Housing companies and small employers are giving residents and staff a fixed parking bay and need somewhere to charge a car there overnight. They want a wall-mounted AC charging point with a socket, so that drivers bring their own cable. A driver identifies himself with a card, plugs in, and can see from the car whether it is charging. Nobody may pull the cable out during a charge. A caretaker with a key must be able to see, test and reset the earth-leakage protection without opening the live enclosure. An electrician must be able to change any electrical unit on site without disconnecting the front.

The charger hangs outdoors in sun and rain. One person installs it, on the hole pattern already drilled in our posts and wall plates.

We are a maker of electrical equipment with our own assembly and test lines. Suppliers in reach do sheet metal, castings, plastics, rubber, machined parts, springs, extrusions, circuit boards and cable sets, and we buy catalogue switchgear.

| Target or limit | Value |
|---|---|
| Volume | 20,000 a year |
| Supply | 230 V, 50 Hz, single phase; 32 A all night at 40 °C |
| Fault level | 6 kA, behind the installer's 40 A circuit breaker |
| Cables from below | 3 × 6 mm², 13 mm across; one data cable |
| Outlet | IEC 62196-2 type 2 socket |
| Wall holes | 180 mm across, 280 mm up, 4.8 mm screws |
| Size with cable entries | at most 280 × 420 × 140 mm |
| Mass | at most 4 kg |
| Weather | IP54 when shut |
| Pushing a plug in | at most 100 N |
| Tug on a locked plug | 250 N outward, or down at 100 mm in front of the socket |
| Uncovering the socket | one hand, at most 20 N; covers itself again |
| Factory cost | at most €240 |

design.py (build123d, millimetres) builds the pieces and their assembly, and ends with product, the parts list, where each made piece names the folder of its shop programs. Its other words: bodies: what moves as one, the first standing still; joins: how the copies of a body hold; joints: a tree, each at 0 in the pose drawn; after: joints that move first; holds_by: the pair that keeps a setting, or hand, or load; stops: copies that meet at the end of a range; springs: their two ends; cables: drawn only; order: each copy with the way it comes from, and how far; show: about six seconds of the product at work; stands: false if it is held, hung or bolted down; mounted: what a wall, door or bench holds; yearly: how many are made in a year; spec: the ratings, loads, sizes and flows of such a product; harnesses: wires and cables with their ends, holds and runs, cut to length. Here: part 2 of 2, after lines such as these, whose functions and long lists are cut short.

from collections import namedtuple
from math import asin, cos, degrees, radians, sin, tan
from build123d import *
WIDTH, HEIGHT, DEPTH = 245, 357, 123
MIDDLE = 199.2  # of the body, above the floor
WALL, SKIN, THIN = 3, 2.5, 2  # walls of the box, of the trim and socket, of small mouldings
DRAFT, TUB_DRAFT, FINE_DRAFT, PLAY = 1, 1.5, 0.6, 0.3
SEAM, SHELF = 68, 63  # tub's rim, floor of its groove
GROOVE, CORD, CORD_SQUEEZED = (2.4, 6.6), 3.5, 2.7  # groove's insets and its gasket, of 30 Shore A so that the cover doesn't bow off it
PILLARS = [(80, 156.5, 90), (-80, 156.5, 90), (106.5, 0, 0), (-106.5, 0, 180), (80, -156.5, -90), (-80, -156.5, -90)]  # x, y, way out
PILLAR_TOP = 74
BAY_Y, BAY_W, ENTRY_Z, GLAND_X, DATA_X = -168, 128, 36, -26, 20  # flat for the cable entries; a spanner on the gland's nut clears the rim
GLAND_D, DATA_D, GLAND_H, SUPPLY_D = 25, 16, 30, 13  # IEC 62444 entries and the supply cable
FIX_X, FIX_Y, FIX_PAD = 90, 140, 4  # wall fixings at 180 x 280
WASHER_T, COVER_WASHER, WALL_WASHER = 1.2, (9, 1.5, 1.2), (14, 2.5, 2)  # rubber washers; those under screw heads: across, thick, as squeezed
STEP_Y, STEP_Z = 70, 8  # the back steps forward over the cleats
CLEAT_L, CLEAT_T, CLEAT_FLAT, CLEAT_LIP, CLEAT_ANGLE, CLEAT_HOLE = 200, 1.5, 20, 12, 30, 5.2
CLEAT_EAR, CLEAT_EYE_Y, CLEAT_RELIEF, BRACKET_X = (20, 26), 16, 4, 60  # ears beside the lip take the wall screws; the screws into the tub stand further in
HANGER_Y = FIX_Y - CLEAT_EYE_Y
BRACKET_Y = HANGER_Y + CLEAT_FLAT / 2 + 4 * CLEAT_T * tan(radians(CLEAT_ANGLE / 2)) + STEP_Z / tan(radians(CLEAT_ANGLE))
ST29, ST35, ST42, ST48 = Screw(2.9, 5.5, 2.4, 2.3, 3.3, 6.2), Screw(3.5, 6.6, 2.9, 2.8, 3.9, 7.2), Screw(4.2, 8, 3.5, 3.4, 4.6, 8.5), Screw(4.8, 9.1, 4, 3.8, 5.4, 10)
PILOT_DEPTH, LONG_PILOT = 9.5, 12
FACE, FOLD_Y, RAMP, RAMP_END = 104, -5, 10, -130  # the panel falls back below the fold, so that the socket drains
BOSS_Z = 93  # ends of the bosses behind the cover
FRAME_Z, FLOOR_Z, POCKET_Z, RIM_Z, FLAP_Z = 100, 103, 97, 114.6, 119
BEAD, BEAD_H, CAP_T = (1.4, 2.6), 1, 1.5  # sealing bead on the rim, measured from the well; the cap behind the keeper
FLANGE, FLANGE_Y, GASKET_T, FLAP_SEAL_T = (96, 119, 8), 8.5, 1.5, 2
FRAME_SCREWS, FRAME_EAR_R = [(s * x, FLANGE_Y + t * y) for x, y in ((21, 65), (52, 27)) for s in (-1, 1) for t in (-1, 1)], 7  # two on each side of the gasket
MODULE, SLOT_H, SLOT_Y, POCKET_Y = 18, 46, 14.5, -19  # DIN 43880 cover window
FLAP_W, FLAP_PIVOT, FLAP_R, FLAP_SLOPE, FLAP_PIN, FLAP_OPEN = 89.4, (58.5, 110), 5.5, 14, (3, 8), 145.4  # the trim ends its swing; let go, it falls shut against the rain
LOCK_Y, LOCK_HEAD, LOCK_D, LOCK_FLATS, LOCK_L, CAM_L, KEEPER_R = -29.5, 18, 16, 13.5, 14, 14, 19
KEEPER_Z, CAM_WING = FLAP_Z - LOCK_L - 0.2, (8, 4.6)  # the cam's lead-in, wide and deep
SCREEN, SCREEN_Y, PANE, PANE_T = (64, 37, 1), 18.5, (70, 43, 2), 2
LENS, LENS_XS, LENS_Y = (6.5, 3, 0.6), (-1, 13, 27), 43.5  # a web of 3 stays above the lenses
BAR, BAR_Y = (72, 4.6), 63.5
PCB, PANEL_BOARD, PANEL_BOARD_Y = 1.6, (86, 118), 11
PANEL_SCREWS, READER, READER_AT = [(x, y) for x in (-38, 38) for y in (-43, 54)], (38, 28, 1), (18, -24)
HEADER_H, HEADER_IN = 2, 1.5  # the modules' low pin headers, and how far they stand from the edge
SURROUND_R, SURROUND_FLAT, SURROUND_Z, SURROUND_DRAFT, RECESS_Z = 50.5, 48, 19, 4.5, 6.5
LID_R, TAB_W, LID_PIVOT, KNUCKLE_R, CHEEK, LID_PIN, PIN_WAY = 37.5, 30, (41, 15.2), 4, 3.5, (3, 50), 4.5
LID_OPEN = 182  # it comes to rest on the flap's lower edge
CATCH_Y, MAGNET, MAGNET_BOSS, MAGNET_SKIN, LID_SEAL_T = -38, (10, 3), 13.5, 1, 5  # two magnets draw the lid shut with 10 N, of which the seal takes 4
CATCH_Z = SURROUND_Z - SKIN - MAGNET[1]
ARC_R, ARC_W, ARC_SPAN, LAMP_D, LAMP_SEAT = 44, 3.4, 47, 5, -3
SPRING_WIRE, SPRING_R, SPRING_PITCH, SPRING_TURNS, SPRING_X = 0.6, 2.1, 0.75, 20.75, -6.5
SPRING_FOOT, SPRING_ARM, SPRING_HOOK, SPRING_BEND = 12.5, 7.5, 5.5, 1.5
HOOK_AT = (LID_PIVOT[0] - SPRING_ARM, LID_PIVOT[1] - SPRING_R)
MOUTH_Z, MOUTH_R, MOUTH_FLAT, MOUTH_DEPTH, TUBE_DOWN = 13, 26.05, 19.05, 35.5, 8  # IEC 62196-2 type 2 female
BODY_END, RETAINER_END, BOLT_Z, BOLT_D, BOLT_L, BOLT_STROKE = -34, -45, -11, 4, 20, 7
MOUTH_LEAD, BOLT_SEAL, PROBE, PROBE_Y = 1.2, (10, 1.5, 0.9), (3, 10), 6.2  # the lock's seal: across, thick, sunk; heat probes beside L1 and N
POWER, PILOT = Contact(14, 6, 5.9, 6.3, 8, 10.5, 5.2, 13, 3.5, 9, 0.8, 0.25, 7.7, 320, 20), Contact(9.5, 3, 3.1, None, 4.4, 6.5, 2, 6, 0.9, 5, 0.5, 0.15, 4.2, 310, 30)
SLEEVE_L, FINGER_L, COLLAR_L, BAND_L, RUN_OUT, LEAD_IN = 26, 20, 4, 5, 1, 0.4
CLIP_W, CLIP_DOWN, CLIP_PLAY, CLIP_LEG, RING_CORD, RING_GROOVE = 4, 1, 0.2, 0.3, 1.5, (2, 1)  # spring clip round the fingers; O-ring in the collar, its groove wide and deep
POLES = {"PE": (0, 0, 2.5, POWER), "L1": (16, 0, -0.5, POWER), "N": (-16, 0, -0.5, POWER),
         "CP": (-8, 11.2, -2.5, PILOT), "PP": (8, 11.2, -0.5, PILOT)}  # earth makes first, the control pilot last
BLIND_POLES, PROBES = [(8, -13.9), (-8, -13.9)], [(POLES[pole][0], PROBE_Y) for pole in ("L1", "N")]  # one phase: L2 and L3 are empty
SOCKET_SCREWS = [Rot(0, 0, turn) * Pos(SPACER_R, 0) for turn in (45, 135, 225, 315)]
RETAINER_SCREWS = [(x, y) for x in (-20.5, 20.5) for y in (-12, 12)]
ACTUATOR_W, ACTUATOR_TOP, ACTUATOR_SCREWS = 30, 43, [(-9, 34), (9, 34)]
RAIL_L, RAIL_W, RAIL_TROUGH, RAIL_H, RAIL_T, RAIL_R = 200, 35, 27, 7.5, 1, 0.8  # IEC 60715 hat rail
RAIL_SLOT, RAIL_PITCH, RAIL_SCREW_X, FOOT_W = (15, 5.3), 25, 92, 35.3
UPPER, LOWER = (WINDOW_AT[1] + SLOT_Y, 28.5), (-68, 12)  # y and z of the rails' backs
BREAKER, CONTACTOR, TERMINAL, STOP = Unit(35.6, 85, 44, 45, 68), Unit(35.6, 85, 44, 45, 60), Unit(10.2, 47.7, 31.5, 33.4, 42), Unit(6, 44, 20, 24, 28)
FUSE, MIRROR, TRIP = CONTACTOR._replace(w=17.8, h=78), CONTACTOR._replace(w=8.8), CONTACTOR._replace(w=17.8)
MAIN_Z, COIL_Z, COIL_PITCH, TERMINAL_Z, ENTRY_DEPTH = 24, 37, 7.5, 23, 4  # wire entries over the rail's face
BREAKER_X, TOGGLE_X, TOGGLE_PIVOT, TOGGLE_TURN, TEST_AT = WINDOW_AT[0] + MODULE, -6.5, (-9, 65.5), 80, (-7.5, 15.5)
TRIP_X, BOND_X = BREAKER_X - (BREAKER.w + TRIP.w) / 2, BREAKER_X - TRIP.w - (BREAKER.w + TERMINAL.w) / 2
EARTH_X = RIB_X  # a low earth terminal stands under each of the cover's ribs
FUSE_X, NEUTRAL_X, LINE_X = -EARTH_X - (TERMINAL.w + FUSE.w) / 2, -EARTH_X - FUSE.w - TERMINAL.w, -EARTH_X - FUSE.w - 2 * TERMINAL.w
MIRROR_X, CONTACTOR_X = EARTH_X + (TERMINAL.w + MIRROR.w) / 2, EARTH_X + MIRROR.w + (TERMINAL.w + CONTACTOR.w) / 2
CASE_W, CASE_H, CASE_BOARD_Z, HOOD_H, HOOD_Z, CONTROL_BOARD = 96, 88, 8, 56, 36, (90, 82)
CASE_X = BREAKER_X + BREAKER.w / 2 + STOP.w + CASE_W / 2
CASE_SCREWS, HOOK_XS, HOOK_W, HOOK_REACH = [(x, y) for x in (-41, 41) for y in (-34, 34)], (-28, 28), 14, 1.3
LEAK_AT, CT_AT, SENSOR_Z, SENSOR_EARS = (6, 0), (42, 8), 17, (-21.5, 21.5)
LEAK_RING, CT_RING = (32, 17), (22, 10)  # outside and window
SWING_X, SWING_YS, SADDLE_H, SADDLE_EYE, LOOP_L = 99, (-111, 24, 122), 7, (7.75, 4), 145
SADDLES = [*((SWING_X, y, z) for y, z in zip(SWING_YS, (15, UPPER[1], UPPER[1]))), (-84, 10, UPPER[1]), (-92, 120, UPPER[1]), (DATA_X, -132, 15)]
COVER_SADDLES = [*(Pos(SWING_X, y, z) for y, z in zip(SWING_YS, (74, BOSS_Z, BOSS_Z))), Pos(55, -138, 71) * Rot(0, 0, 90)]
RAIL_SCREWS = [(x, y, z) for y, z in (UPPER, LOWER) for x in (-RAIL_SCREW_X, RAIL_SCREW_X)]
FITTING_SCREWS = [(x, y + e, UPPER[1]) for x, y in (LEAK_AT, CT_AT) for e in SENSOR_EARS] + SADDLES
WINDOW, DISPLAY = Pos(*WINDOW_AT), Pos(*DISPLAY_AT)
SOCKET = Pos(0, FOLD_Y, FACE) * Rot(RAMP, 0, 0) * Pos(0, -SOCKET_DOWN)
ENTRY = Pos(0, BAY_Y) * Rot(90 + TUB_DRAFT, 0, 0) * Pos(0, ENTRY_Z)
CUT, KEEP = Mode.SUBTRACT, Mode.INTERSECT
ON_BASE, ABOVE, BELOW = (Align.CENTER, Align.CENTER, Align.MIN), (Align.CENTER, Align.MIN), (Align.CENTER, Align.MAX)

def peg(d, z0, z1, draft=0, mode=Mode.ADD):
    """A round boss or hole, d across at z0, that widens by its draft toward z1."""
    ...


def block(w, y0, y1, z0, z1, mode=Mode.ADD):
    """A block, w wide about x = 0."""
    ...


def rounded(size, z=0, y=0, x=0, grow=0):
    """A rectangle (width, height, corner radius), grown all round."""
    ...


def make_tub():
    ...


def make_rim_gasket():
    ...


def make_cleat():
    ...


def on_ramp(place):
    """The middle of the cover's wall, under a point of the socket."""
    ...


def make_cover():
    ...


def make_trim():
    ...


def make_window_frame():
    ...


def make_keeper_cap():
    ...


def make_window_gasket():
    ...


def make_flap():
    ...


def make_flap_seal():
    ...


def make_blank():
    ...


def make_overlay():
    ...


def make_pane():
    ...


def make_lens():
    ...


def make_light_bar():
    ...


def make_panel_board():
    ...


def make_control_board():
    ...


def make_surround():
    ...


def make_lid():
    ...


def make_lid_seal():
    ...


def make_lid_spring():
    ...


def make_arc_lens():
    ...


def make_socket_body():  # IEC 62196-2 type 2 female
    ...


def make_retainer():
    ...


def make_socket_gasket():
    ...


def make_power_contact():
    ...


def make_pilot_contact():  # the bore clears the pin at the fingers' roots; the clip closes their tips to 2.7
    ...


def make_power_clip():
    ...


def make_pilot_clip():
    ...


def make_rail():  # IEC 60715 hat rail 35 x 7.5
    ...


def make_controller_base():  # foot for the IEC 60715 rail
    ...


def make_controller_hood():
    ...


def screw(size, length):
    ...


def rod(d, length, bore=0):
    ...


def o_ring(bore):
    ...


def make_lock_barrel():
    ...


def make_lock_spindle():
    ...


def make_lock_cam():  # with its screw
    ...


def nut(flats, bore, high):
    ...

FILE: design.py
def make_gland_body():  # M25 x 1.5 with its dome nut
    with BuildPart() as gland:
        peg(28.5, 7, GLAND_H)
        fillet(gland.edges().group_by(Axis.Z)[-1], 5)
        peg(GLAND_D, -10, 7)
        add([Pos(0, 0, 7) * nut(30, 20, 6), Pos(0, 0, 19) * nut(30, 20, 11)])
        Hole(8.9)
        peg(21.6, 7, GLAND_H - 3, mode=CUT)
    return gland.part


def make_grommet():  # its membrane is pierced for a data cable
    with BuildPart() as grommet:
        peg(DATA_D + 5, 0, 2)
        peg(DATA_D + PLAY, -WALL, 0)
        peg(DATA_D + 3, -WALL, -WALL - 4, -30)
        peg(DATA_D - 5, 1, -WALL - 4, mode=CUT)
    return grommet.part


def module(unit, entries):
    """A unit for the rail, its origin on the rail's face; entries are (x, z, size) at both ends."""
    with BuildPart() as case:
        block(unit.w, -unit.h / 2, unit.h / 2, -5.5, unit.shoulder)
        block(unit.w, -unit.nose / 2, unit.nose / 2, 0, unit.depth)
        block(unit.w, -16, 16, -5.5, 0, CUT)
        block(unit.w, -FOOT_W / 2, FOOT_W / 2, -1.2, 0, CUT)
        for x, z, size in entries:
            with Locations((x, unit.h / 2), (x, -unit.h / 2)):
                block(size, -ENTRY_DEPTH, ENTRY_DEPTH, z - size / 2, z + size / 2, CUT)
            with Locations((x, unit.h / 2 - 3.5), (x, 3.5 - unit.h / 2)):
                peg(0.7 * size, unit.shoulder - 2, unit.shoulder, mode=CUT)
    return case.part


def pair(pitch, z, size):
    return [(x, z, size) for x in (-pitch / 2, pitch / 2)]


def make_breaker():
    with BuildPart() as breaker:
        add(module(BREAKER, pair(MODULE, MAIN_Z, 8)))
        extrude(rounded((21, 35, 1.5), BREAKER.depth, 4, TOGGLE_X), 2.5, taper=10)
        with Locations((TOGGLE_X, *TOGGLE_PIVOT)):
            block(12.6, -7.2, 7.2, -7, 7, CUT)
        extrude(rounded((10, 7.5, 1), BREAKER.depth - 2, TEST_AT[1], TEST_AT[0], 0.2), 5, mode=CUT)
        extrude(rounded((4, 2.5, 0.3), BREAKER.depth, 4, 7), -1, mode=CUT)  # window of the position flag
    return breaker.part


def make_breaker_toggle():
    with BuildPart() as toggle:
        with BuildSketch(Plane.YZ):
            Circle(6)
            with Locations(Rot(0, 0, TOGGLE_TURN / 2)):
                Rectangle(4.5, 14.5, align=ABOVE)
        extrude(amount=6, both=True)
    return toggle.part


def make_test_button():
    with BuildPart() as button:
        extrude(rounded((10, 7.5, 1)), 4.5)
    return button.part


def make_contactor():
    return module(CONTACTOR, pair(MODULE, MAIN_Z, 8) + pair(COIL_PITCH, COIL_Z, 4.5))


def sensor(d, hole):
    with BuildPart() as ring:
        extrude(rounded((10, 2 * SENSOR_EARS[1] + 10, 4)), THIN)
        block(10, -d / 2, d / 2, 0, SENSOR_Z)
        with Locations(Pos(0, 0, SENSOR_Z) * Rot(0, 90, 0)):
            peg(d, -5, 5)
            Hole(hole / 2)
        with Locations(*[(0, y) for y in SENSOR_EARS]):
            Hole(ST42.clear / 2)
    return ring.part


def make_saddle():
    with BuildPart() as saddle:
        block(10, -11, 11, 0, SADDLE_H)
        block(10, -4.5, 4.5, THIN, SADDLE_H, CUT)
        Hole(ST42.clear / 2)
        with Locations(*[(0, s * SADDLE_EYE[0], SADDLE_EYE[1]) for s in (1, -1)]):
            block(10, -2, 2, -1, 1, CUT)
    return saddle.part


def make_actuator():
    with BuildPart() as case:
        block(ACTUATOR_W, MOUTH_FLAT + SKIN, ACTUATOR_TOP, BODY_END, BOLT_Z + 6)
        fillet(case.edges().filter_by(Axis.Z), 2)
        with Locations(*ACTUATOR_SCREWS):
            peg(ST29.pilot, BODY_END, BODY_END + PILOT_DEPTH, mode=CUT)
        with Locations(Pos(0, MOUTH_FLAT, BOLT_Z) * Rot(-90, 0, 0)):
            peg(BOLT_D + 0.1, 0, BOLT_L, mode=CUT)
            peg(BOLT_SEAL[0] + 0.4, 0, SKIN + BOLT_SEAL[2], mode=CUT)
    return case.part


def make_lock_pin():
    with BuildPart() as pin:
        peg(BOLT_D, 0, BOLT_L)
        chamfer(pin.edges().group_by(Axis.Z)[0], 0.8)
    return pin.part


def make_lamp():
    with BuildPart() as lamp:
        peg(LAMP_D, 0, 8.6)
        fillet(lamp.edges().group_by(Axis.Z)[-1], 2.4)
        peg(5.8, 0, 1)
        block(3, -0.25, 0.25, -4, 0)
    return lamp.part


def panel_module(size, high):  # it stands on its header and on a spacer strip
    with BuildPart() as unit:
        extrude(rounded(size, HEADER_H), high - HEADER_H)
        with GridLocations(0, size[1] - 2 * HEADER_IN, 1, 2):
            block(8, -1, 1, 0, HEADER_H)
    return unit.part


BOX = Pos(0, 0, MIDDLE) * Rot(90, 0, 0)
ON_WINDOW, ON_DISPLAY, ON_SOCKET, ON_GLAND = BOX * WINDOW, BOX * DISPLAY, BOX * SOCKET, BOX * ENTRY * Pos(GLAND_X, 0)
ON_UPPER, ON_LOWER = (BOX * Pos(0, y, z + RAIL_H) for y, z in (UPPER, LOWER))
ON_BREAKER, ON_CASE, ON_CONTACTOR, ON_FUSE = ON_UPPER * Pos(BREAKER_X, 0), ON_UPPER * Pos(CASE_X, 0), ON_LOWER * Pos(CONTACTOR_X, 0), ON_LOWER * Pos(FUSE_X, 0)
ON_LOCK = ON_WINDOW * Pos(0, LOCK_Y, FLAP_Z)
ON_BOLT, ON_LAMPS = ON_SOCKET * Pos(0, MOUTH_FLAT, BOLT_Z) * Rot(-90, 0, 0), [BOX * on_ramp(Pos(x, 0)) * Pos(0, 0, LAMP_SEAT - 1) for x in (-ARC_R, ARC_R)]
ON_POWER, ON_PILOT = ([ON_SOCKET * Pos(x, y, z) for x, y, z, c in POLES.values() if c is kind] for kind in (POWER, PILOT))
STOPS = [(ON_UPPER, BOND_X, TERMINAL.w, -1), (ON_UPPER, CASE_X, CASE_W, -1), (ON_UPPER, CASE_X, CASE_W, 1), (ON_LOWER, LINE_X, TERMINAL.w, -1),
         (ON_LOWER, -EARTH_X, TERMINAL.w, 1), (ON_LOWER, EARTH_X, TERMINAL.w, -1), (ON_LOWER, CONTACTOR_X, CONTACTOR.w, 1)]  # rail, unit, its width, side
FLIP, ALONG_X = Rot(180, 0, 0), Rot(0, 90, 0)
ON_SADDLES = [BOX * Pos(*p) for p in SADDLES] + [BOX * p * FLIP for p in COVER_SADDLES]

if __name__ == "__main__":
    cleat, rail, lens, arc, lamp, saddle = make_cleat(), make_rail(), make_lens(), make_arc_lens(), make_lamp(), make_saddle()
    power, pilot, power_clip, pilot_clip = make_power_contact(), make_pilot_contact(), make_power_clip(), make_pilot_clip()
    small, short, long, wall_screw = screw(ST29, 9.5), screw(ST42, 9.5), screw(ST42, 13), screw(ST48, 32)
    terminal, stop = module(TERMINAL, [(0, TERMINAL_Z, 8)]), module(STOP, [])
    assembly = Compound(children=[
        BOX * make_tub(),  # Tub-1
        BOX * make_cover(),  # Cover-1
        BOX * make_trim(),  # Trim-1
        BOX * Pos(0, 0, SHELF + CORD / 2) * make_rim_gasket(),  # Rim gasket-1
        *[BOX * Pos(x, y, PILLAR_TOP + WALL) * rod(*COVER_WASHER[:2], ST42.d) for x, y, _ in PILLARS],  # Cover washer
        *[BOX * Pos(x, y, PILLAR_TOP + WALL + COVER_WASHER[2]) * long for x, y, _ in PILLARS],  # Cover screw
        BOX * Pos(0, HANGER_Y) * cleat,  # Cleat-1
        BOX * Pos(0, BRACKET_Y - CLEAT_FLAT / 2, STEP_Z) * FLIP * cleat,  # Cleat-2
        *[BOX * Pos(x, BRACKET_Y, STEP_Z - CLEAT_T) * FLIP * long for x in (-BRACKET_X, BRACKET_X)],  # Cleat screw
        *[BOX * Pos(x, y, z) * wall_screw for y, z in ((FIX_Y, CLEAT_T), (-FIX_Y, FIX_PAD + WALL_WASHER[2])) for x in (-FIX_X, FIX_X)],  # Wall screw
        *[BOX * Pos(x, -FIX_Y, FIX_PAD) * rod(*WALL_WASHER[:2], ST48.d) for x in (-FIX_X, FIX_X)],  # Wall washer
        ON_GLAND * make_gland_body(),  # Gland body-1
        ON_GLAND * Pos(0, 0, 7) * rod(21.6, GLAND_H - 10, SUPPLY_D),  # Gland seal-1
        ON_GLAND * rod(30, WASHER_T, GLAND_D),  # Gland washer-1
        ON_GLAND * Pos(0, 0, -WALL) * nut(32, GLAND_D, 6),  # Gland locknut-1
        BOX * ENTRY * Pos(DATA_X, 0) * make_grommet(),  # Data grommet-1
        ON_WINDOW * make_window_frame(),  # Window frame-1
        ON_WINDOW * Pos(0, LOCK_Y, POCKET_Z - THIN - CAP_T) * make_keeper_cap(),  # Keeper cap-1
        ON_WINDOW * Pos(0, FLANGE_Y, FRAME_Z) * make_window_gasket(),  # Window gasket-1
        *[ON_WINDOW * Pos(*p, BOSS_Z - THIN) * FLIP * small for p in FRAME_SCREWS],  # Frame screw
        ON_WINDOW * Pos(-1.5 * MODULE, SLOT_Y, FLOOR_Z) * make_blank(),  # Blank-1
        ON_WINDOW * make_flap(),  # Flap-1
        ON_WINDOW * Pos(0, 0, FLAP_Z - THIN - FLAP_SEAL_T) * make_flap_seal(),  # Flap seal-1
        *[ON_WINDOW * Pos(s * FLAP_W / 2, *FLAP_PIVOT) * Rot(0, -s * 90, 0) * rod(*FLAP_PIN) for s in (-1, 1)],  # Flap pin
        ON_LOCK * make_lock_barrel(),  # Lock barrel-1
        ON_LOCK * rod(LOCK_HEAD + 1, WASHER_T, LOCK_D),  # Lock washer-1
        ON_LOCK * make_lock_spindle(),  # Lock spindle-1
        ON_WINDOW * Pos(0, LOCK_Y, KEEPER_Z) * make_lock_cam(),  # Lock cam-1
        ON_LOCK * Pos(0, 0, -THIN) * nut(19, LOCK_D, 2),  # Lock nut-1
        ON_DISPLAY * Pos(0, 0, FACE) * make_overlay(),  # Overlay-1
        ON_DISPLAY * Pos(0, SCREEN_Y, FACE - PANE_T) * make_pane(),  # Display pane-1
        ON_DISPLAY * Pos(LENS_XS[0], LENS_Y, FACE - WALL) * lens,  # Ready lens-1
        ON_DISPLAY * Pos(LENS_XS[1], LENS_Y, FACE - WALL) * lens,  # Charge lens-1
        ON_DISPLAY * Pos(LENS_XS[2], LENS_Y, FACE - WALL) * lens,  # Fault lens-1
        ON_DISPLAY * Pos(0, BAR_Y, FACE - WALL) * make_light_bar(),  # Light bar-1
        ON_DISPLAY * Pos(0, 0, BOSS_Z - PCB) * make_panel_board(),  # Panel board-1
        ON_DISPLAY * Pos(0, SCREEN_Y, BOSS_Z) * panel_module(PANE, 7.5),  # Display-1
        ON_DISPLAY * Pos(*READER_AT, BOSS_Z) * panel_module(READER, 6),  # Card reader-1
        *[ON_DISPLAY * Pos(*p, BOSS_Z - PCB) * FLIP * small for p in PANEL_SCREWS],  # Panel screw
        ON_SOCKET * make_surround(),  # Surround-1
        ON_SOCKET * make_socket_gasket(),  # Socket gasket-1
        ON_SOCKET * make_socket_body(),  # Socket body-1
        *[ON_SOCKET * p * Pos(0, 0, -WALL) * FLIP * screw(ST35, 16) for p in SOCKET_SCREWS],  # Socket screw
        ON_SOCKET * make_lid(),  # Lid-1
        ON_SOCKET * Pos(0, 0, SURROUND_Z - SKIN - LID_SEAL_T) * make_lid_seal(),  # Lid seal-1
        ON_SOCKET * Pos(-LID_PIN[1] / 2, *LID_PIVOT) * ALONG_X * rod(*LID_PIN),  # Lid pin-1
        ON_SOCKET * Pos(SPRING_X, *LID_PIVOT) * Rot(0, 90, -90) * make_lid_spring(),  # Lid spring-1
        *[ON_SOCKET * Pos(0, CATCH_Y, z) * rod(*MAGNET) for z in (CATCH_Z, CATCH_Z - MAGNET_SKIN - MAGNET[1])],  # Magnet
        ON_SOCKET * Pos(0, 0, SURROUND_Z - SKIN) * Rot(0, 0, 180) * arc,  # Red lens-1
        ON_SOCKET * Pos(0, 0, SURROUND_Z - SKIN) * arc,  # Green lens-1
        ON_LAMPS[0] * lamp,  # Red lamp-1
        ON_LAMPS[1] * lamp,  # Green lamp-1
        *[p * power for p in ON_POWER],  # Power contact
        *[p * pilot for p in ON_PILOT],  # Pilot contact
        *[p * Pos(0, 0, -CLIP_DOWN - CLIP_W) * power_clip for p in ON_POWER],  # Power clip
        *[p * Pos(0, 0, -CLIP_DOWN - CLIP_W) * pilot_clip for p in ON_PILOT],  # Pilot clip
        *[p * Pos(0, 0, -SLEEVE_L - COLLAR_L / 2) * o_ring(POWER.collar - 2 * RING_GROOVE[1]) for p in ON_POWER],  # Power O-ring
        *[p * Pos(0, 0, -SLEEVE_L - COLLAR_L / 2) * o_ring(PILOT.collar - 2 * RING_GROOVE[1]) for p in ON_PILOT],  # Pilot O-ring
        ON_SOCKET * make_retainer(),  # Retainer-1
        *[ON_SOCKET * Pos(*p, BODY_END - SKIN) * FLIP * rod(*PROBE) for p in PROBES],  # Heat probe
        *[ON_SOCKET * Pos(*p, BODY_END - SKIN) * FLIP * small for p in RETAINER_SCREWS + ACTUATOR_SCREWS],  # Retainer screw
        ON_SOCKET * make_actuator(),  # Actuator-1
        ON_BOLT * make_lock_pin(),  # Actuator pin-1
        ON_BOLT * Pos(0, 0, SKIN + BOLT_SEAL[2]) * FLIP * rod(*BOLT_SEAL[:2], BOLT_D + 0.6),  # Actuator seal-1
        *[BOX * Pos(0, *p) * rail for p in (UPPER, LOWER)],  # Rail
        *[BOX * Pos(x, y, z + RAIL_T) * short for x, y, z in RAIL_SCREWS],  # Rail screw
        ON_BREAKER * make_breaker(),  # Breaker-1
        ON_BREAKER * Pos(TOGGLE_X, *TOGGLE_PIVOT) * make_breaker_toggle(),  # Breaker toggle-1
        ON_BREAKER * Pos(*TEST_AT, BREAKER.depth) * make_test_button(),  # Test button-1
        ON_CONTACTOR * make_contactor(),  # Contactor-1
        ON_LOWER * Pos(MIRROR_X, 0) * module(MIRROR, [(0, z, 4.5) for z in (MAIN_Z, COIL_Z)]),  # Mirror contact-1
        ON_UPPER * Pos(TRIP_X, 0) * module(TRIP, pair(COIL_PITCH, COIL_Z, 4.5)),  # Shunt trip-1
        ON_FUSE * module(FUSE, pair(MODULE / 2, MAIN_Z, 7)),  # Fuse-1
        ON_LOWER * Pos(LINE_X, 0) * terminal,  # Line terminal-1
        ON_LOWER * Pos(NEUTRAL_X, 0) * terminal,  # Neutral terminal-1
        *[place * terminal for place in (ON_UPPER * Pos(BOND_X, 0), ON_LOWER * Pos(EARTH_X, 0), ON_LOWER * Pos(-EARTH_X, 0))],  # Earth terminal
        *[place * Pos(x + s * (w + STOP.w) / 2, 0) * stop for place, x, w, s in STOPS],  # End stop
        ON_CASE * make_controller_base(),  # Controller base-1
        ON_CASE * Pos(0, 0, CASE_BOARD_Z) * make_control_board(),  # Control board-1
        ON_CASE * make_controller_hood(),  # Controller hood-1
        *[ON_CASE * Pos(*p, CASE_BOARD_Z + PCB + THIN) * small for p in CASE_SCREWS],  # Hood screw
        BOX * Pos(*LEAK_AT, UPPER[1]) * sensor(*LEAK_RING),  # Leakage sensor-1
        BOX * Pos(*CT_AT, UPPER[1]) * sensor(*CT_RING),  # Current transformer-1
        *[p * saddle for p in ON_SADDLES],  # Tie saddle
        *[p * Pos(0, 0, THIN) * short for p in ON_SADDLES[len(SADDLES):]],  # Saddle screw
        *[BOX * Pos(x, y, z + THIN) * long for x, y, z in FITTING_SCREWS],  # Fitting screw
    ])


def at(place, x=0, y=0, z=0):
    """A point of a place, in the product's frame."""
    return [round(v, 3) for v in (place * Pos(x, y, z)).position]


def way(place, x, y, z):
    return [round(v, 5) for v in (place * Pos(x, y, z)).position - place.position]


def copies(name, last, first=1):
    return [f"{name}-{k}" for k in range(first, last + 1)]


def for_poles(name):
    return copies(f"Power {name}", len(ON_POWER)) + copies(f"Pilot {name}", len(ON_PILOT))


def put(names, source, travel=40):
    return {"put": [names] if isinstance(names, str) else names, "from": source, "travel": travel}


def made(folder, material, finish, **more):
    return {"folder": folder, "material": material, "finish": finish, **more}


def bought(name, material, finish, grams, **more):
    return {"bought": name, "material": material, "finish": finish, "grams": grams, **more}


def thread(male, d, pitch, z0, z1):
    return [{"male": male, "d": d, "pitch": pitch, "from": [0, 0, z0], "to": [0, 0, z1]}]


FRONT, BACK, UP, DOWN, LEFT, RIGHT = [0, -1, 0], [0, 1, 0], [0, 0, 1], [0, 0, -1], [-1, 0, 0], [1, 0, 0]
OUT, IN = way(ON_SOCKET, 0, 0, 1), way(ON_SOCKET, 0, 0, -1)
HOUSING, GREY, BLACK = "PC-ABS V0", "#d2d2d0 plastic", "#1c1b1d plastic"
RCCB = "residual current circuit breaker 2-pole 40 A 30 mA type A 230 V"
LOCK = "quarter-turn cam lock 16 x 14, 6 mm square key, cam 14"
GLAND = "cable gland M25 x 1.5, long thread, for 13 mm cable, black nylon, IP68"
PLUG_LOCK = "plug lock actuator 12 V 5 W with position switch and sealed steel pin"


# Wiring

def spots(*points):
    return [at(BOX, *p) for p in points]


def entry(copy, place, unit, end, x, z):
    """A ferrule in an upper (1) or lower (-1) clamp of a unit on a rail."""
    return {"on": copy, "by": "ferrule", "at": at(place, x, end * (unit.h / 2 - ENTRY_DEPTH), z), "out": [0, 0, end]}


def terminals(end):
    return {name: entry(copy, ON_LOWER, TERMINAL, end, x, TERMINAL_Z) for name, copy, x in (("line", "Line terminal-1", LINE_X), ("neutral", "Neutral terminal-1", NEUTRAL_X))}


def poles(name, place, unit, end, pitch=MODULE):
    return {f"{name} {pole}": entry(f"{name}-1", place, unit, end, x, MAIN_Z) for pole, x in (("N", -pitch / 2), ("L", pitch / 2))}


def tie(k, d):
    """A bundle d across, tied on a saddle."""
    return {"tie": f"Tie saddle-{k}", "at": at(ON_SADDLES[k - 1], 0, 0, SADDLE_H + d / 2), "along": way(ON_SADDLES[k - 1], 0, 1, 0)}


def crossing(k, d):
    """The ties at both ends of a loop from tub to cover."""
    return {"tub": tie(k, d), "cover": tie(k + len(SADDLES), d)}


def barrel(copy, pole):
    """A wire crimped in the barrel of one of the socket's contacts."""
    x, y, front, c = POLES[pole]
    return {"on": "Socket body-1", "drawn": copy, "by": "crimp", "fitted_in_place": True, "at": at(ON_SOCKET, x, y, front - SLEEVE_L - COLLAR_L - c.tail), "out": IN}


def cord(k, s, bight):
    """A cord knotted in the upper (1) or lower (-1) eyes of a saddle in the tub and its fellow in the cover."""
    tub, cover = (at(ON_SADDLES[n - 1], 5, t * SADDLE_EYE[0], SADDLE_EYE[1]) for n, t in ((k, s), (k + len(SADDLES), -s)))
    return {"d": 2, "finish": "white fabric", "through": [["box", tub, [0, 0, s]], ["box", at(BOX, *bight), FRONT], ["box", cover, [0, 0, -s]]]}


BROWN, BLUE, EARTH = (f"6 mm2 silicone {colour}" for colour in ("brown", "blue", "green-yellow"))
AMPS, RING_Z = 32, UPPER[1] + SENSOR_Z
HARNESSES = [
    {"name": "Supply", "after": "Wall screw-4",  # the installer's own cable, cut off at the gland
     "ends": {"mains": {"by": "open", "at": at(ON_GLAND, 0, 0, GLAND_H), "out": way(ON_GLAND, 0, 0, -1)},
              "jacket": {"by": "strip", "at": at(ON_GLAND, 0, 0, -11), "along": way(ON_GLAND, 0, 0, -1)},
              **terminals(-1), "earth": entry("Earth terminal-3", ON_LOWER, TERMINAL, -1, -EARTH_X, TERMINAL_Z)},
     "holds": {"gland": {"by": "Gland seal-1", "at": at(ON_GLAND, 0, 0, 17), "along": way(ON_GLAND, 0, 0, -1)}},
     "runs": [["mains", 13, "gland", 28, "jacket"], ["jacket", 87, "line"], ["jacket", 80, "neutral"], ["jacket", 92, *spots((-13, -129, 24)), "earth"]],
     "cables": [{"kind": "3x6 silicone cable", "d": SUPPLY_D, "from": "mains", "to": "jacket",
                 "cores": [["L", "1", "1", "brown", AMPS], ["N", "2", "2", "blue", AMPS], ["PE", "3", "3", "green-yellow", 0]]}],
     "wires": [["L", "jacket.1", "line.1", BROWN, AMPS], ["N", "jacket.2", "neutral.1", BLUE, AMPS], ["PE", "jacket.3", "earth.1", EARTH]]},
    {"name": "Feed", "after": "End stop-3",
     "ends": terminals(1) | poles("Breaker", ON_BREAKER, BREAKER, 1),
     "holds": {"low": tie(4, 11), "high": tie(5, 11)},
     "runs": [["line", 57, "low"], ["neutral", 60, "low"], ["low", 113, "high"],
              ["high", 88, *spots((-66, 147, 50)), "Breaker N"], ["high", 115, *spots((-54, 157, 52)), "Breaker L"]],
     "wires": [["L", "line.1", "Breaker L.1", BROWN, AMPS], ["N", "neutral.1", "Breaker N.1", BLUE, AMPS]]},
    {"name": "Link", "after": "End stop-3",  # the two like wires at each of the breaker's lower clamps are crimped in one twin ferrule, 2 x 6 mm2
     "ends": poles("Breaker", ON_BREAKER, BREAKER, -1) | poles("Contactor", ON_CONTACTOR, CONTACTOR, 1) | poles("Fuse", ON_FUSE, FUSE, 1, MODULE / 2),
     "runs": [["Breaker L", 160, *spots((-17, 13, 50), (LEAK_AT[0], 3.5, RING_Z), (*CT_AT, RING_Z), (69, 2, 45)), "Contactor L"],
              ["Breaker N", 145, *spots((-30, 8, 47), (LEAK_AT[0], -3.5, RING_Z), (42, -7.5, 44)), "Contactor N"],
              ["Breaker L", 82, *spots((-33, 6, 60)), "Fuse L"], ["Breaker N", 77, *spots((-48, 6, 54)), "Fuse N"]],
     "wires": [[pole, f"Breaker {pole}.1", f"{unit} {pole}.1", wire, amps] for pole, wire in (("L", BROWN), ("N", BLUE)) for unit, amps in (("Contactor", AMPS), ("Fuse", 0.1))]},
    {"name": "Bond", "after": "End stop-3",
     "ends": {"lower": entry("Earth terminal-3", ON_LOWER, TERMINAL, 1, -EARTH_X, TERMINAL_Z), "upper": entry("Earth terminal-1", ON_UPPER, TERMINAL, -1, BOND_X, TERMINAL_Z),
              "onward": entry("Earth terminal-1", ON_UPPER, TERMINAL, 1, BOND_X, TERMINAL_Z), "board": {"board": "Control board-1", "ref": "J7"}},
     "runs": [["lower", 125, *spots((-36, -18, 36), (-62, 20, 42)), "upper"], ["onward", 155, *spots((-71, 126, 56), (-55, 137, 42), (30, 143, 47)), "board"]],
     "wires": [["PE", "lower.1", "upper.1", EARTH], ["PE>GND", "onward.1", "board.1", "1.5 mm2 green-yellow"]]},
    {"name": "Coil", "after": "End stop-3",  # every thin mains wire and track lies behind the 2 A fuse
     "ends": {"board": {"board": "Control board-1", "ref": "J1"}, "coil": entry("Contactor-1", ON_CONTACTOR, CONTACTOR, 1, 0, COIL_Z) | {"row": RIGHT, "pitch": COIL_PITCH},
              "fuse": entry("Fuse-1", ON_FUSE, FUSE, -1, 0, MAIN_Z) | {"row": LEFT, "pitch": MODULE / 2}},
     "runs": [["board", 70, *spots((CONTACTOR_X, 5, 58)), "coil"],
              {"via": ["fuse", 305, *spots((FUSE_X, -128, 26), (FUSE_X, -105, 8), (-46, -50, 7.5), (-28, -12, 10), (*LEAK_AT, 18), (*CT_AT, 18), (62, 14, 32)), "board"], "cover": "sleeve"}],
     "wires": [["L", "board.1", "fuse.1", "1.5 mm2 brown", 0.1], ["COIL", "board.2", "coil.1", "1.5 mm2 red", 0.1],
               ["N", "board.3", "coil.2", "1.5 mm2 blue", 0.1], ["N", "board.4", "fuse.2", "1.5 mm2 blue", 0.1]]},
    {"name": "Mirror", "after": "End stop-3",  # it stays open if a pole has welded; the controller then fires the shunt trip
     "ends": {"board": {"board": "Control board-1", "ref": "J9"},
              "contact": entry("Mirror contact-1", ON_LOWER, MIRROR, 1, MIRROR_X, (MAIN_Z + COIL_Z) / 2) | {"row": FRONT, "pitch": COIL_Z - MAIN_Z}},
     "runs": [{"via": ["board", 115, *spots((18, 40, 74), (42, 2, 66)), "contact"], "cover": "sleeve"}],
     "wires": [["MIRROR", "board.1", "contact.1", "AWG24 white", 0.01], ["GND", "board.2", "contact.2", "AWG24 black", 0.01]]},
    {"name": "Trip", "after": "End stop-3",
     "ends": {"board": {"board": "Control board-1", "ref": "J8"}, "coil": entry("Shunt trip-1", ON_UPPER, TRIP, 1, TRIP_X, COIL_Z) | {"row": RIGHT, "pitch": COIL_PITCH}},
     "runs": [{"via": ["board", 120, *spots((15, 132, 72), (-40, 150, 73)), "coil"], "cover": "sleeve"}],
     "wires": [["HELD", "board.1", "coil.1", "AWG22 red", 0.5], ["TRIP_LOW", "board.2", "coil.2", "AWG22 black", 0.5]]},
    {"name": "Sensors", "after": "End stop-3",
     "ends": {"board": {"board": "Control board-1", "ref": "J2"},
              "leak": {"on": "Leakage sensor-1", "by": "lead", "at": at(BOX, *LEAK_AT, RING_Z + LEAK_RING[0] / 2), "out": FRONT, "row": RIGHT, "pitch": 1.5},
              "ct": {"on": "Current transformer-1", "by": "lead", "at": at(BOX, *CT_AT, RING_Z + CT_RING[0] / 2), "out": FRONT, "row": RIGHT, "pitch": 1.5}},
     "runs": [["board", 75, *spots((9, 25, 76)), "leak"], ["board", 65, *spots((30, 22, 66)), "ct"]],
     "wires": [["CT", "board.1", "ct.1", "AWG26 white"], ["BIAS", "board.2", "ct.2", "AWG26 grey"], ["+5V", "board.3", "leak.1", "AWG26 red", 0.03],
               ["GND", "board.4", "leak.2", "AWG26 black", 0.03], ["LEAK", "board.5", "leak.3", "AWG26 orange"], ["LEAK_TEST", "board.6", "leak.4", "AWG26 violet"]]},
    {"name": "Outlet", "after": "Retainer-1",
     "ends": {**poles("Contactor", ON_CONTACTOR, CONTACTOR, -1), "earth": entry("Earth terminal-2", ON_LOWER, TERMINAL, -1, EARTH_X, TERMINAL_Z),
              **{pole: barrel(f"Power contact-{k}", pole) for k, pole in enumerate(("PE", "L1", "N"), 1)}},
     "holds": crossing(1, 12) | {"foot": tie(10, 12)},
     "runs": [["Contactor L", 70, *spots((86, -134, 40)), "tub"], ["Contactor N", 80, *spots((78, -135, 29)), "tub"], ["earth", 115, *spots((42, -118, 32), (74, -131, 20)), "tub"],
              {"via": ["tub", LOOP_L, *spots((SWING_X + 1, -50, 45)), "cover"], "cover": "ties"}, ["cover", 64, *spots((88, -134, 59)), "foot"],
              ["foot", 135, *spots((22, -122, 54), (16, -92, 36), (16, -72, 29)), "L1"], ["foot", 150, *spots((10, -124, 55), (0, -94, 38), (0, -74, 30)), "PE"],
              ["foot", 165, *spots((-2, -128, 56), (-15, -94, 37), (-16, -72, 29)), "N"]],
     "wires": [["L1", "Contactor L.1", "L1.1", BROWN, AMPS], ["N", "Contactor N.1", "N.1", BLUE, AMPS], ["PE", "earth.1", "PE.1", EARTH]]},
    {"name": "Pilot", "after": "Retainer screw-6",
     "ends": {"board": {"board": "Control board-1", "ref": "J3"}, "CP": barrel("Pilot contact-1", "CP"), "PP": barrel("Pilot contact-2", "PP"),
              "lock": {"on": "Actuator-1", "by": "lead", "at": at(ON_SOCKET, ACTUATOR_W / 2, 32, -20), "out": RIGHT, "row": OUT, "pitch": 2},
              **{f"probe {k}": {"on": f"Heat probe-{k}", "by": "lead", "at": at(ON_SOCKET, *p, BODY_END - SKIN - PROBE[1]), "out": IN, "row": RIGHT, "pitch": 1.5} for k, p in enumerate(PROBES, 1)}},
     "holds": crossing(2, 6) | {"fork": {"at": at(BOX, 36, 0, 72), "along": LEFT}},
     "runs": [{"via": ["board", 125, *spots((50, 36, 73), (88, 4, 54)), "tub", LOOP_L, *spots((SWING_X + 2, 80, 61)), "cover", 80, *spots((82, 2, 79)), "fork"], "cover": "sleeve"},
              ["fork", 40, *spots((27, -16, 71)), "lock"], ["fork", 85, *spots((18, -18, 56), (10, -34, 40)), "PP"], ["fork", 90, *spots((14, -16, 56), (-4, -34, 40)), "CP"],
              ["fork", 80, *spots((21, -18, 54), (17, -38, 36)), "probe 1"], ["fork", 95, *spots((8, -15, 55), (-13, -36, 37)), "probe 2"]],
     "wires": [["LOCK_A", "board.1", "lock.1", "AWG22 red", 0.4], ["LOCK_B", "board.2", "lock.2", "AWG22 white", 0.4], ["LOCKED", "board.3", "lock.3", "AWG22 grey"],
               ["GND", "board.4", "lock.4", "AWG22 black"], ["CP", "board.5", "CP.1", "AWG22 violet"], ["PP", "board.6", "PP.1", "AWG22 orange"],
               ["PROBE", "board.7", "probe 1.1", "AWG26 white"], ["CHAIN", "probe 1.2", "probe 2.1", "AWG26 white"], ["GND", "board.8", "probe 2.2", "AWG26 black"]]},
    {"name": "Panel", "after": "Rim gasket-1",
     "ends": {"board": {"board": "Control board-1", "ref": "J4"}, "panel": {"board": "Panel board-1", "ref": "J1"}},
     "holds": crossing(3, 3),
     "runs": [["board", 90, *spots((78, 138, 66), (96, 142, 46)), "tub", LOOP_L, *spots((SWING_X + 7, 66, 61)), "cover", 95, *spots((84, 142, 80), (45, 130, 72)), "panel"]],
     "wires": [[net, f"board.{k}", f"panel.{k}", f"AWG26 {colour}", 0.2] for k, (net, colour) in enumerate((("+5V", "red"), ("GND", "black"), ("SDA", "white"), ("SCL", "grey")), 1)]},
    {"name": "Lamps", "after": "Green lamp-1",
     "ends": {"panel": {"board": "Panel board-1", "ref": "J2"},
              **{name: {"on": f"{name} lamp-1", "by": "solder", "at": at(place, 0, 0.25, -3), "out": UP, "row": RIGHT, "pitch": 2.5} for name, place in zip(("Red", "Green"), ON_LAMPS)}},
     "holds": {"tape": {"by": "tape", "on": "Cover-1", "at": at(BOX, 22, 3, FACE - WALL - 1.6), "along": DOWN}},
     "runs": [["panel", 55, *spots((24, 21, 73)), "tape"], ["tape", 140, *spots((0, -7, 92), (-38, -6, 80), (-44, -14, 76)), "Red"], ["tape", 95, *spots((40, -6, 84), (44, -14, 76)), "Green"]],
     "wires": [["RED_A", "panel.1", "Red.1", "AWG26 red", 0.01], ["RED_K", "panel.2", "Red.2", "AWG26 black", 0.01],
               ["GREEN_A", "panel.3", "Green.1", "AWG26 white", 0.01], ["GREEN_K", "panel.4", "Green.2", "AWG26 black", 0.01]]},
]

product = {
    "name": "Wall-mounted AC vehicle charger",
    "yearly": 20000,
    "pieces": {
        "Tub": made("tub", HOUSING, "#303036 plastic"),
        "Cover": made("cover", HOUSING, "#fafafa plastic"),
        "Trim": made("trim", HOUSING, "#70707e paint"),
        "Rim gasket": made("rim_gasket", "silicone", "black rubber"),
        "Cleat": made("cleat", "galvanised steel DX51D", "zinc steel"),
        "Rail": made("rail", "galvanised steel DX51D", "zinc steel"),
        "Window frame": made("window_frame", HOUSING, GREY),
        "Keeper cap": made("keeper_cap", HOUSING, GREY),
        "Window gasket": made("window_gasket", "foam", "black foam"),
        "Blank": made("blank", HOUSING, GREY),
        "Flap": made("flap", "PC", "clear"),
        "Flap seal": made("flap_seal", "foam", "black foam"),
        "Overlay": made("overlay", "PET", "#2b2a3a plastic"),
        "Display pane": made("pane", "PC", "clear"),

        "Ready lens": made("lens", "PC", "#5b86e0 plastic"),
        "Charge lens": made("lens", "PC", "#8fe68a plastic"),
        "Fault lens": made("lens", "PC", "#ea3048 plastic"),
        "Light bar": made("light_bar", "PC", "#bdb7b7 plastic"),
        "Panel board": made("panel_board", "FR4", "white"),
        "Surround": made("surround", "PC V0", BLACK),
        "Lid": made("lid", "PC V0", BLACK),
        "Lid seal": made("lid_seal", "foam", "black foam"),
        "Lid spring": made("lid_spring", "stainless spring steel 301", "steel", flexible=True),
        "Red lens": made("arc_lens", "PC", "#7c1a22 plastic"),
        "Green lens": made("arc_lens", "PC", "#08c060 plastic"),
        "Socket gasket": made("socket_gasket", "foam", "black foam"),
        "Socket body": made("socket_body", "PBT-GF30 V0", BLACK),
        "Retainer": made("retainer", "PBT-GF30 V0", BLACK),
        "Power contact": made("power_contact", "phosphor bronze", "silver"),
        "Pilot contact": made("pilot_contact", "phosphor bronze", "silver"),
        "Power clip": made("power_clip", "stainless spring steel 301", "steel", flexible=True),
        "Pilot clip": made("pilot_clip", "stainless spring steel 301", "steel", flexible=True),
        "Controller base": made("controller_base", HOUSING, GREY),
        "Controller hood": made("controller_hood", HOUSING, GREY),
        "Control board": made("control_board", "FR4", "green"),
        "Breaker": bought(RCCB, "PA6-GF30 V0", "#dededc plastic", 190),
        "Breaker toggle": bought(RCCB, "PA6-GF30 V0", "#38383a plastic", 3),
        "Test button": bought(RCCB, "PA6-GF30 V0", "#38383a plastic", 1),
        "Contactor": bought("modular contactor 2-pole 40 A, coil 230 V 2 W", "PA6-GF30 V0", GREY, 175),
        "Mirror contact": bought("auxiliary block for the contactor, half a module, NC mirror contact", "PA6-GF30 V0", GREY, 30),
        "Shunt trip": bought("shunt trip for the breaker, one module, coil 12 V DC 6 W", "PA6-GF30 V0", GREY, 65),
        "Fuse": bought("modular fuse holder 1-pole + N, clamps 10 mm2, with fuse 10 x 38 gG 2 A 500 V 100 kA", "PA6-GF30 V0", GREY, 65),
        "Line terminal": bought("rail terminal 10 mm2 57 A, grey", "PA6-GF30 V0", "grey plastic", 15),
        "Neutral terminal": bought("rail terminal 10 mm2 57 A, blue", "PA6-GF30 V0", "blue plastic", 15),
        "Earth terminal": bought("rail earth terminal 10 mm2, its foot clamped to the rail as earth bar", "PA6-GF30 V0", "#a8c428 plastic", 30),
        "End stop": bought("end stop clip for 35 mm rail", "PA6", "grey plastic", 6),
        "Leakage sensor": bought("residual current sensor 6 mA DC, 5 V, window 17, with leads", "PBT-GF30 V0", BLACK, 35),
        "Current transformer": bought("current transformer 50 A 2000:1, window 10, with leads", "PBT-GF30 V0", BLACK, 18),
        "Actuator": bought(PLUG_LOCK, "PBT-GF30", BLACK, 30),
        "Actuator pin": bought(PLUG_LOCK, "stainless steel 303", "steel", 2),
        "Actuator seal": bought(PLUG_LOCK, "foam", "black foam", 0.1),
        "Heat probe": bought("PTC thermistor probe 90 C, 3 x 10, insulated for 4 kV, with leads", "PBT-GF30 V0", BLACK, 0.5),
        "Magnet": {"bought": "MAGNET 10x3"},
        "Display": bought("graphic LCD module 128 x 64, I2C, 5 V 0.2 W, 70 x 43, on pins", "glass", "#aeb8d0, lit", 30),
        "Card reader": bought("RFID reader module 13.56 MHz with aerial, I2C, 5 V 0.3 W, on pins", "FR4", "blue", 6),
        "Red lamp": {"bought": "LED 5", "finish": "red, lit"},
        "Green lamp": {"bought": "LED 5", "finish": "green, lit"},
        "Lock barrel": bought(LOCK, "zinc", "chrome", 10, threads=thread(True, LOCK_D, 1, 0, -LOCK_L)),
        "Lock washer": bought(LOCK, "rubber EPDM", "black rubber", 0.1),
        "Lock spindle": bought(LOCK, "zinc", "chrome", 8),
        "Lock cam": bought(LOCK, "zinc steel", "zinc steel", 4),
        "Lock nut": bought(LOCK, "zinc steel", "zinc steel", 2, threads=thread(False, LOCK_D, 1, 0, -2)),
        "Gland body": bought(GLAND, "PA6", BLACK, 16, threads=thread(True, GLAND_D, 1.5, 1, -10)),
        "Gland seal": bought(GLAND, "rubber", "black rubber", 5),
        "Gland washer": bought(GLAND, "rubber", "black rubber", 0.3),
        "Gland locknut": bought(GLAND, "PA6", BLACK, 3, threads=thread(False, GLAND_D, 1.5, 0, -6)),
        "Data grommet": bought("membrane grommet M16, IP67", "rubber EPDM", "black rubber", 2),
        "Tie saddle": bought("screw-on cable tie saddle 22 x 10", "PA6", "white plastic", 1),
        "Flap pin": bought("knurled pin 3 x 8, stainless", "stainless steel 303", "steel", 0.4),
        "Lid pin": bought("hinge pin 3 x 50, knurled at one end, stainless", "stainless steel 303", "steel", 3),
        **{f"{n} screw": {"bought": "TAPPING 2.9x9.5"} for n in ("Frame", "Panel", "Retainer", "Hood")},
        **{f"{n} screw": {"bought": "TAPPING 4.2x9.5"} for n in ("Rail", "Saddle")},
        "Fitting screw": {"bought": "TAPPING 4.2x13"},
        **{f"{n} screw": {"bought": "TAPPING 4.2x13", "material": "stainless steel 304"} for n in ("Cover", "Cleat")},
        "Socket screw": {"bought": "TAPPING 3.5x16"},
        "Wall screw": {"bought": "TAPPING 4.8x32", "material": "stainless steel 304"},
        "Wall washer": bought("sealing washer 4.8 x 14, EPDM on a stainless back", "rubber EPDM", "black rubber", 1),
        "Cover washer": bought("sealing washer 4.2 x 9, EPDM on a stainless back", "rubber EPDM", "black rubber", 0.3),
        "Power O-ring": {"bought": "ORING 8.5x1.5", "material": "silicone"},
        "Pilot O-ring": {"bought": "ORING 4.5x1.5", "material": "silicone"},
    },
    "bodies": {"box": ["Tub-1"], "flap": ["Flap-1", "Flap seal-1", "Lock barrel-1", "Lock washer-1", "Lock nut-1"], "cam": ["Lock spindle-1", "Lock cam-1"], "lid": ["Lid-1", "Lid seal-1", "Magnet-1"],
               "toggle": ["Breaker toggle-1"], "button": ["Test button-1"], "bolt": ["Actuator pin-1"]},
    "joins": [
        ["Trim-1", "Cover-1", "snap"], ["Blank-1", "Window frame-1", "snap"], ["Controller base-1", "Rail-1", "snap"], ["Data grommet-1", "Tub-1", "snap"],
        ["Lid pin-1", "Surround-1", "press"], *[[n, "Window frame-1", "press"] for n in copies("Flap pin", 2)],
        ["Window gasket-1", "Window frame-1", "glue"], ["Flap seal-1", "Flap-1", "glue"], ["Lid seal-1", "Lid-1", "glue"], ["Red lens-1", "Surround-1", "glue"], ["Green lens-1", "Surround-1", "glue"],
        ["Keeper cap-1", "Window frame-1", "glue"], ["Magnet-1", "Lid-1", "glue"], ["Magnet-2", "Surround-1", "glue"], *[[n, "Retainer-1", "glue"] for n in copies("Heat probe", 2)],
        *[[a, b, "snap"] for a, b in zip(for_poles("clip"), for_poles("contact"))],
        *[[f"{n}-1", "Cover-1", "glue"] for n in ("Overlay", "Display pane", "Light bar", "Ready lens", "Charge lens", "Fault lens", "Red lamp", "Green lamp")],
        ["Display-1", "Panel board-1", "solder"], ["Card reader-1", "Panel board-1", "solder"],  # by pin headers
        # The units stand between these stops; the earth terminals also bite on the rail with screwed metal feet
        *[[n, "Rail-1", "clamp"] for n in copies("End stop", 3)], *[[n, "Rail-2", "clamp"] for n in copies("End stop", 7, 4)],
    ],
    "joints": [
        {"name": "flap", "type": "hinge", "on": "box", "moves": "flap", "at": at(ON_WINDOW, 0, *FLAP_PIVOT), "axis": LEFT, "range": [0, FLAP_OPEN], "after": {"lock": 90}, "holds_by": "hand"},
        {"name": "lock", "type": "hinge", "on": "flap", "moves": "cam", "at": at(ON_LOCK), "axis": FRONT, "range": [0, 90], "holds_by": ["Lock spindle-1", "Lock barrel-1"]},
        {"name": "lid", "type": "hinge", "on": "box", "moves": "lid", "at": at(ON_SOCKET, 0, *LID_PIVOT), "axis": LEFT, "range": [0, LID_OPEN]},
        {"name": "breaker", "type": "hinge", "on": "box", "moves": "toggle", "at": at(ON_BREAKER, TOGGLE_X, *TOGGLE_PIVOT), "axis": LEFT, "range": [0, TOGGLE_TURN], "holds_by": ["Breaker toggle-1", "Breaker-1"]},
        {"name": "test", "type": "slide", "on": "box", "moves": "button", "at": at(ON_BREAKER, *TEST_AT, BREAKER.depth), "axis": BACK, "range": [0, 2]},
        {"name": "plug lock", "type": "slide", "on": "box", "moves": "bolt", "at": at(ON_SOCKET, 0, MOUTH_FLAT, BOLT_Z), "axis": way(ON_SOCKET, 0, -1, 0), "range": [0, BOLT_STROKE], "holds_by": ["Actuator pin-1", "Actuator-1"]},
    ],
    "stops": [{"joint": "lid", "at": LID_OPEN, "between": ["Lid-1", "Flap-1"]}, {"joint": "lid", "at": 0, "between": ["Lid seal-1", "Socket body-1"]},
              {"joint": "flap", "at": FLAP_OPEN, "between": ["Flap-1", "Trim-1"]}, {"joint": "flap", "at": 0, "between": ["Flap seal-1", "Window frame-1"]}],
    "springs": [{"copy": "Lid spring-1", "from": ["box", at(ON_SOCKET, SPRING_X, LID_PIVOT[0] - SPRING_R, LID_PIVOT[1] - SPRING_FOOT)],
                 "to": ["lid", at(ON_SOCKET, SPRING_X + SPRING_TURNS * SPRING_PITCH + SPRING_HOOK, *HOOK_AT)]}],
    "harnesses": HARNESSES,
    "cables": [cord(1, -1, (103.5, -146, 45)), cord(3, 1, (102, 151, 60))],
    "order": [
        {"put": ["Tub-1"]}, put("Cleat-2", BACK), put(copies("Cleat screw", 2), BACK),
        put(["Gland body-1", "Gland seal-1", "Gland washer-1"], way(ON_GLAND, 0, 0, 1)), {"put": ["Gland locknut-1"], "path": [way(ON_GLAND, 0, 0, -15), [0, -70, 0]]}, put("Data grommet-1", DOWN),
        {"group": "upper rail", "steps": [{"put": ["Rail-1"]}, *[put(n, LEFT, 110) for n in ("End stop-2", ["Breaker-1", "Breaker toggle-1", "Test button-1"], "Shunt trip-1", "Earth terminal-1", "End stop-1")]]},
        {"group": "lower rail", "steps": [{"put": ["Rail-2"]}, *[put(n, LEFT, 80) for n in ("End stop-5", "Earth terminal-3", "Fuse-1", "Neutral terminal-1", "Line terminal-1", "End stop-4")],
                                          *[put(n, RIGHT, 80) for n in ("End stop-6", "Earth terminal-2", "Mirror contact-1", "Contactor-1")]]},
        put("@upper rail", FRONT, 80), put("@lower rail", FRONT, 80), put(copies("Rail screw", 4), FRONT, 80), {"put": ["End stop-7"], "path": [[15.5, 0, 0], [0, -80, 0]]},
        put(["Leakage sensor-1", "Current transformer-1", *copies("Tie saddle", 6)], FRONT, 80), put(copies("Fitting screw", 10), FRONT, 80),
        {"group": "controller", "steps": [{"put": ["Controller base-1"]}, put("Control board-1", FRONT), put("Controller hood-1", FRONT), put(copies("Hood screw", 4), FRONT)]},
        put("@controller", FRONT, 80), {"put": ["End stop-3"], "path": [[10.5, 0, 0], [0, -80, 0]]},
        # The maker ships the box shut; the installer opens it, lowers it onto the hanger and shuts it again
        {"group": "hanger", "steps": [{"put": ["Cleat-1"]}, put(copies("Wall screw", 2), FRONT)]},
        {"put": ["@hanger"], "path": [[0, 0, -12], [0, 30, 0]]}, put(copies("Wall washer", 2), FRONT, 80), put(copies("Wall screw", 4, 3), FRONT, 110),
        {"group": "flap", "steps": [{"put": ["Flap-1"]}, put("Flap seal-1", BACK), put(["Lock barrel-1", "Lock spindle-1", "Lock washer-1"], FRONT), put("Lock nut-1", BACK), put("Lock cam-1", BACK)]},
        {"group": "lid", "steps": [{"put": ["Lid-1"]}, put(["Lid seal-1", "Magnet-1"], IN), {"put": ["Lid spring-1"], "path": [[-CHEEK, 0, 0], way(ON_SOCKET, 0, 0, -30)]}]},
        {"group": "surround", "steps": [{"put": ["Surround-1"]}, put(["Red lens-1", "Green lens-1", "Magnet-2"], IN), put("@lid", OUT), put("Lid pin-1", RIGHT, 80)]},
        {"group": "panel", "steps": [{"put": ["Panel board-1"]}, put(["Display-1", "Card reader-1"], FRONT)]},
        *[{"group": f"pole {pole}", "steps": [{"put": [sleeve]}, put([band, ring], OUT)]} for pole, sleeve, band, ring in zip(POLES, *map(for_poles, ("contact", "clip", "O-ring")))],
        {"group": "front", "steps": [
            {"put": ["Cover-1"]}, put(["Light bar-1", "Ready lens-1", "Charge lens-1", "Fault lens-1"], BACK, 50), put("Display pane-1", FRONT), put("Overlay-1", FRONT),
            put("@panel", BACK, 50), put(copies("Panel screw", 4), BACK, 50), put(copies("Tie saddle", 10, 7), BACK, 50), put(copies("Saddle screw", 4), BACK, 50),
            put("Window gasket-1", BACK, 50), put("Window frame-1", BACK, 60), put("Keeper cap-1", BACK), put(copies("Frame screw", len(FRAME_SCREWS)), BACK, 50), put("Blank-1", FRONT),
            {"put": ["@flap"], "path": [[0, 0, -3.7], [0, -40, 0]]}, put("Flap pin-1", LEFT), put("Flap pin-2", RIGHT),
            put("Socket gasket-1", OUT), put("Socket body-1", OUT, 60), put("@surround", OUT), put(copies("Socket screw", 4), IN), put(["Red lamp-1", "Green lamp-1"], BACK),
            {"put": ["Actuator-1", "Actuator pin-1", "Actuator seal-1"], "path": [way(ON_SOCKET, 0, 2.8, 0), way(ON_SOCKET, 0, 0, -50)]},
            *[put(f"@pole {pole}", IN, 50) for pole in POLES], put("Retainer-1", IN), put(copies("Heat probe", 2), IN),  # their wires are first led through the retainer and crimped
            put(copies("Retainer screw", 6), IN)]},
        put("Rim gasket-1", FRONT), put("@front", FRONT, 80), put(copies("Cover washer", 6), FRONT, 50), put(copies("Cover screw", 6), FRONT, 50), put("Trim-1", FRONT, 60),
    ],
    "show": [{"move": {"lock": 90}, "seconds": 0.5}, {"move": {"flap": 95}, "seconds": 1}, {"move": {"breaker": TOGGLE_TURN}, "seconds": 0.4}, {"light": True, "seconds": 0.5},
             {"move": {"flap": 0}, "seconds": 0.8}, {"move": {"lock": 0}, "seconds": 0.4}, {"move": {"lid": 105}, "seconds": 1.4}, {"move": {"plug lock": BOLT_STROKE}, "seconds": 1}],
    "stands": False,
    "mounted": ["Tub-1", "Cleat-1", *copies("Wall screw", 4)],
    "spec": {"size": [WIDTH, None, None], "grams": 3000, "volts": 230, "amps": AMPS, "hz": 50, "ka": 6, "watts_lost": 20, "cooling": "AN", "ip": "IP54",  # 6 kA only behind a 40 A circuit breaker, IP54 with lid and flap shut
             "mates": [["Socket body-1", "type 2 female"], ["Rail-1", "DIN rail"], ["Rail-2", "DIN rail"], ["Controller base-1", "DIN foot"],
                       ["Tub-1", "gland hole M25", at(ON_GLAND), way(ON_GLAND, 0, 0, 1)], ["Tub-1", "gland hole M16", at(BOX * ENTRY, DATA_X), way(ON_GLAND, 0, 0, 1)]],
             "loads": [{"on": "Socket body-1", "newtons": n, "way": w, "at": at(ON_SOCKET, 0, 0, MOUTH_Z + reach)}
                       for n, w, reach in ((100, IN, 0), (250, OUT, 0), (250, DOWN, 0), (250, DOWN, 100))]},  # plugging in; tugs on a locked plug and on its handle
}
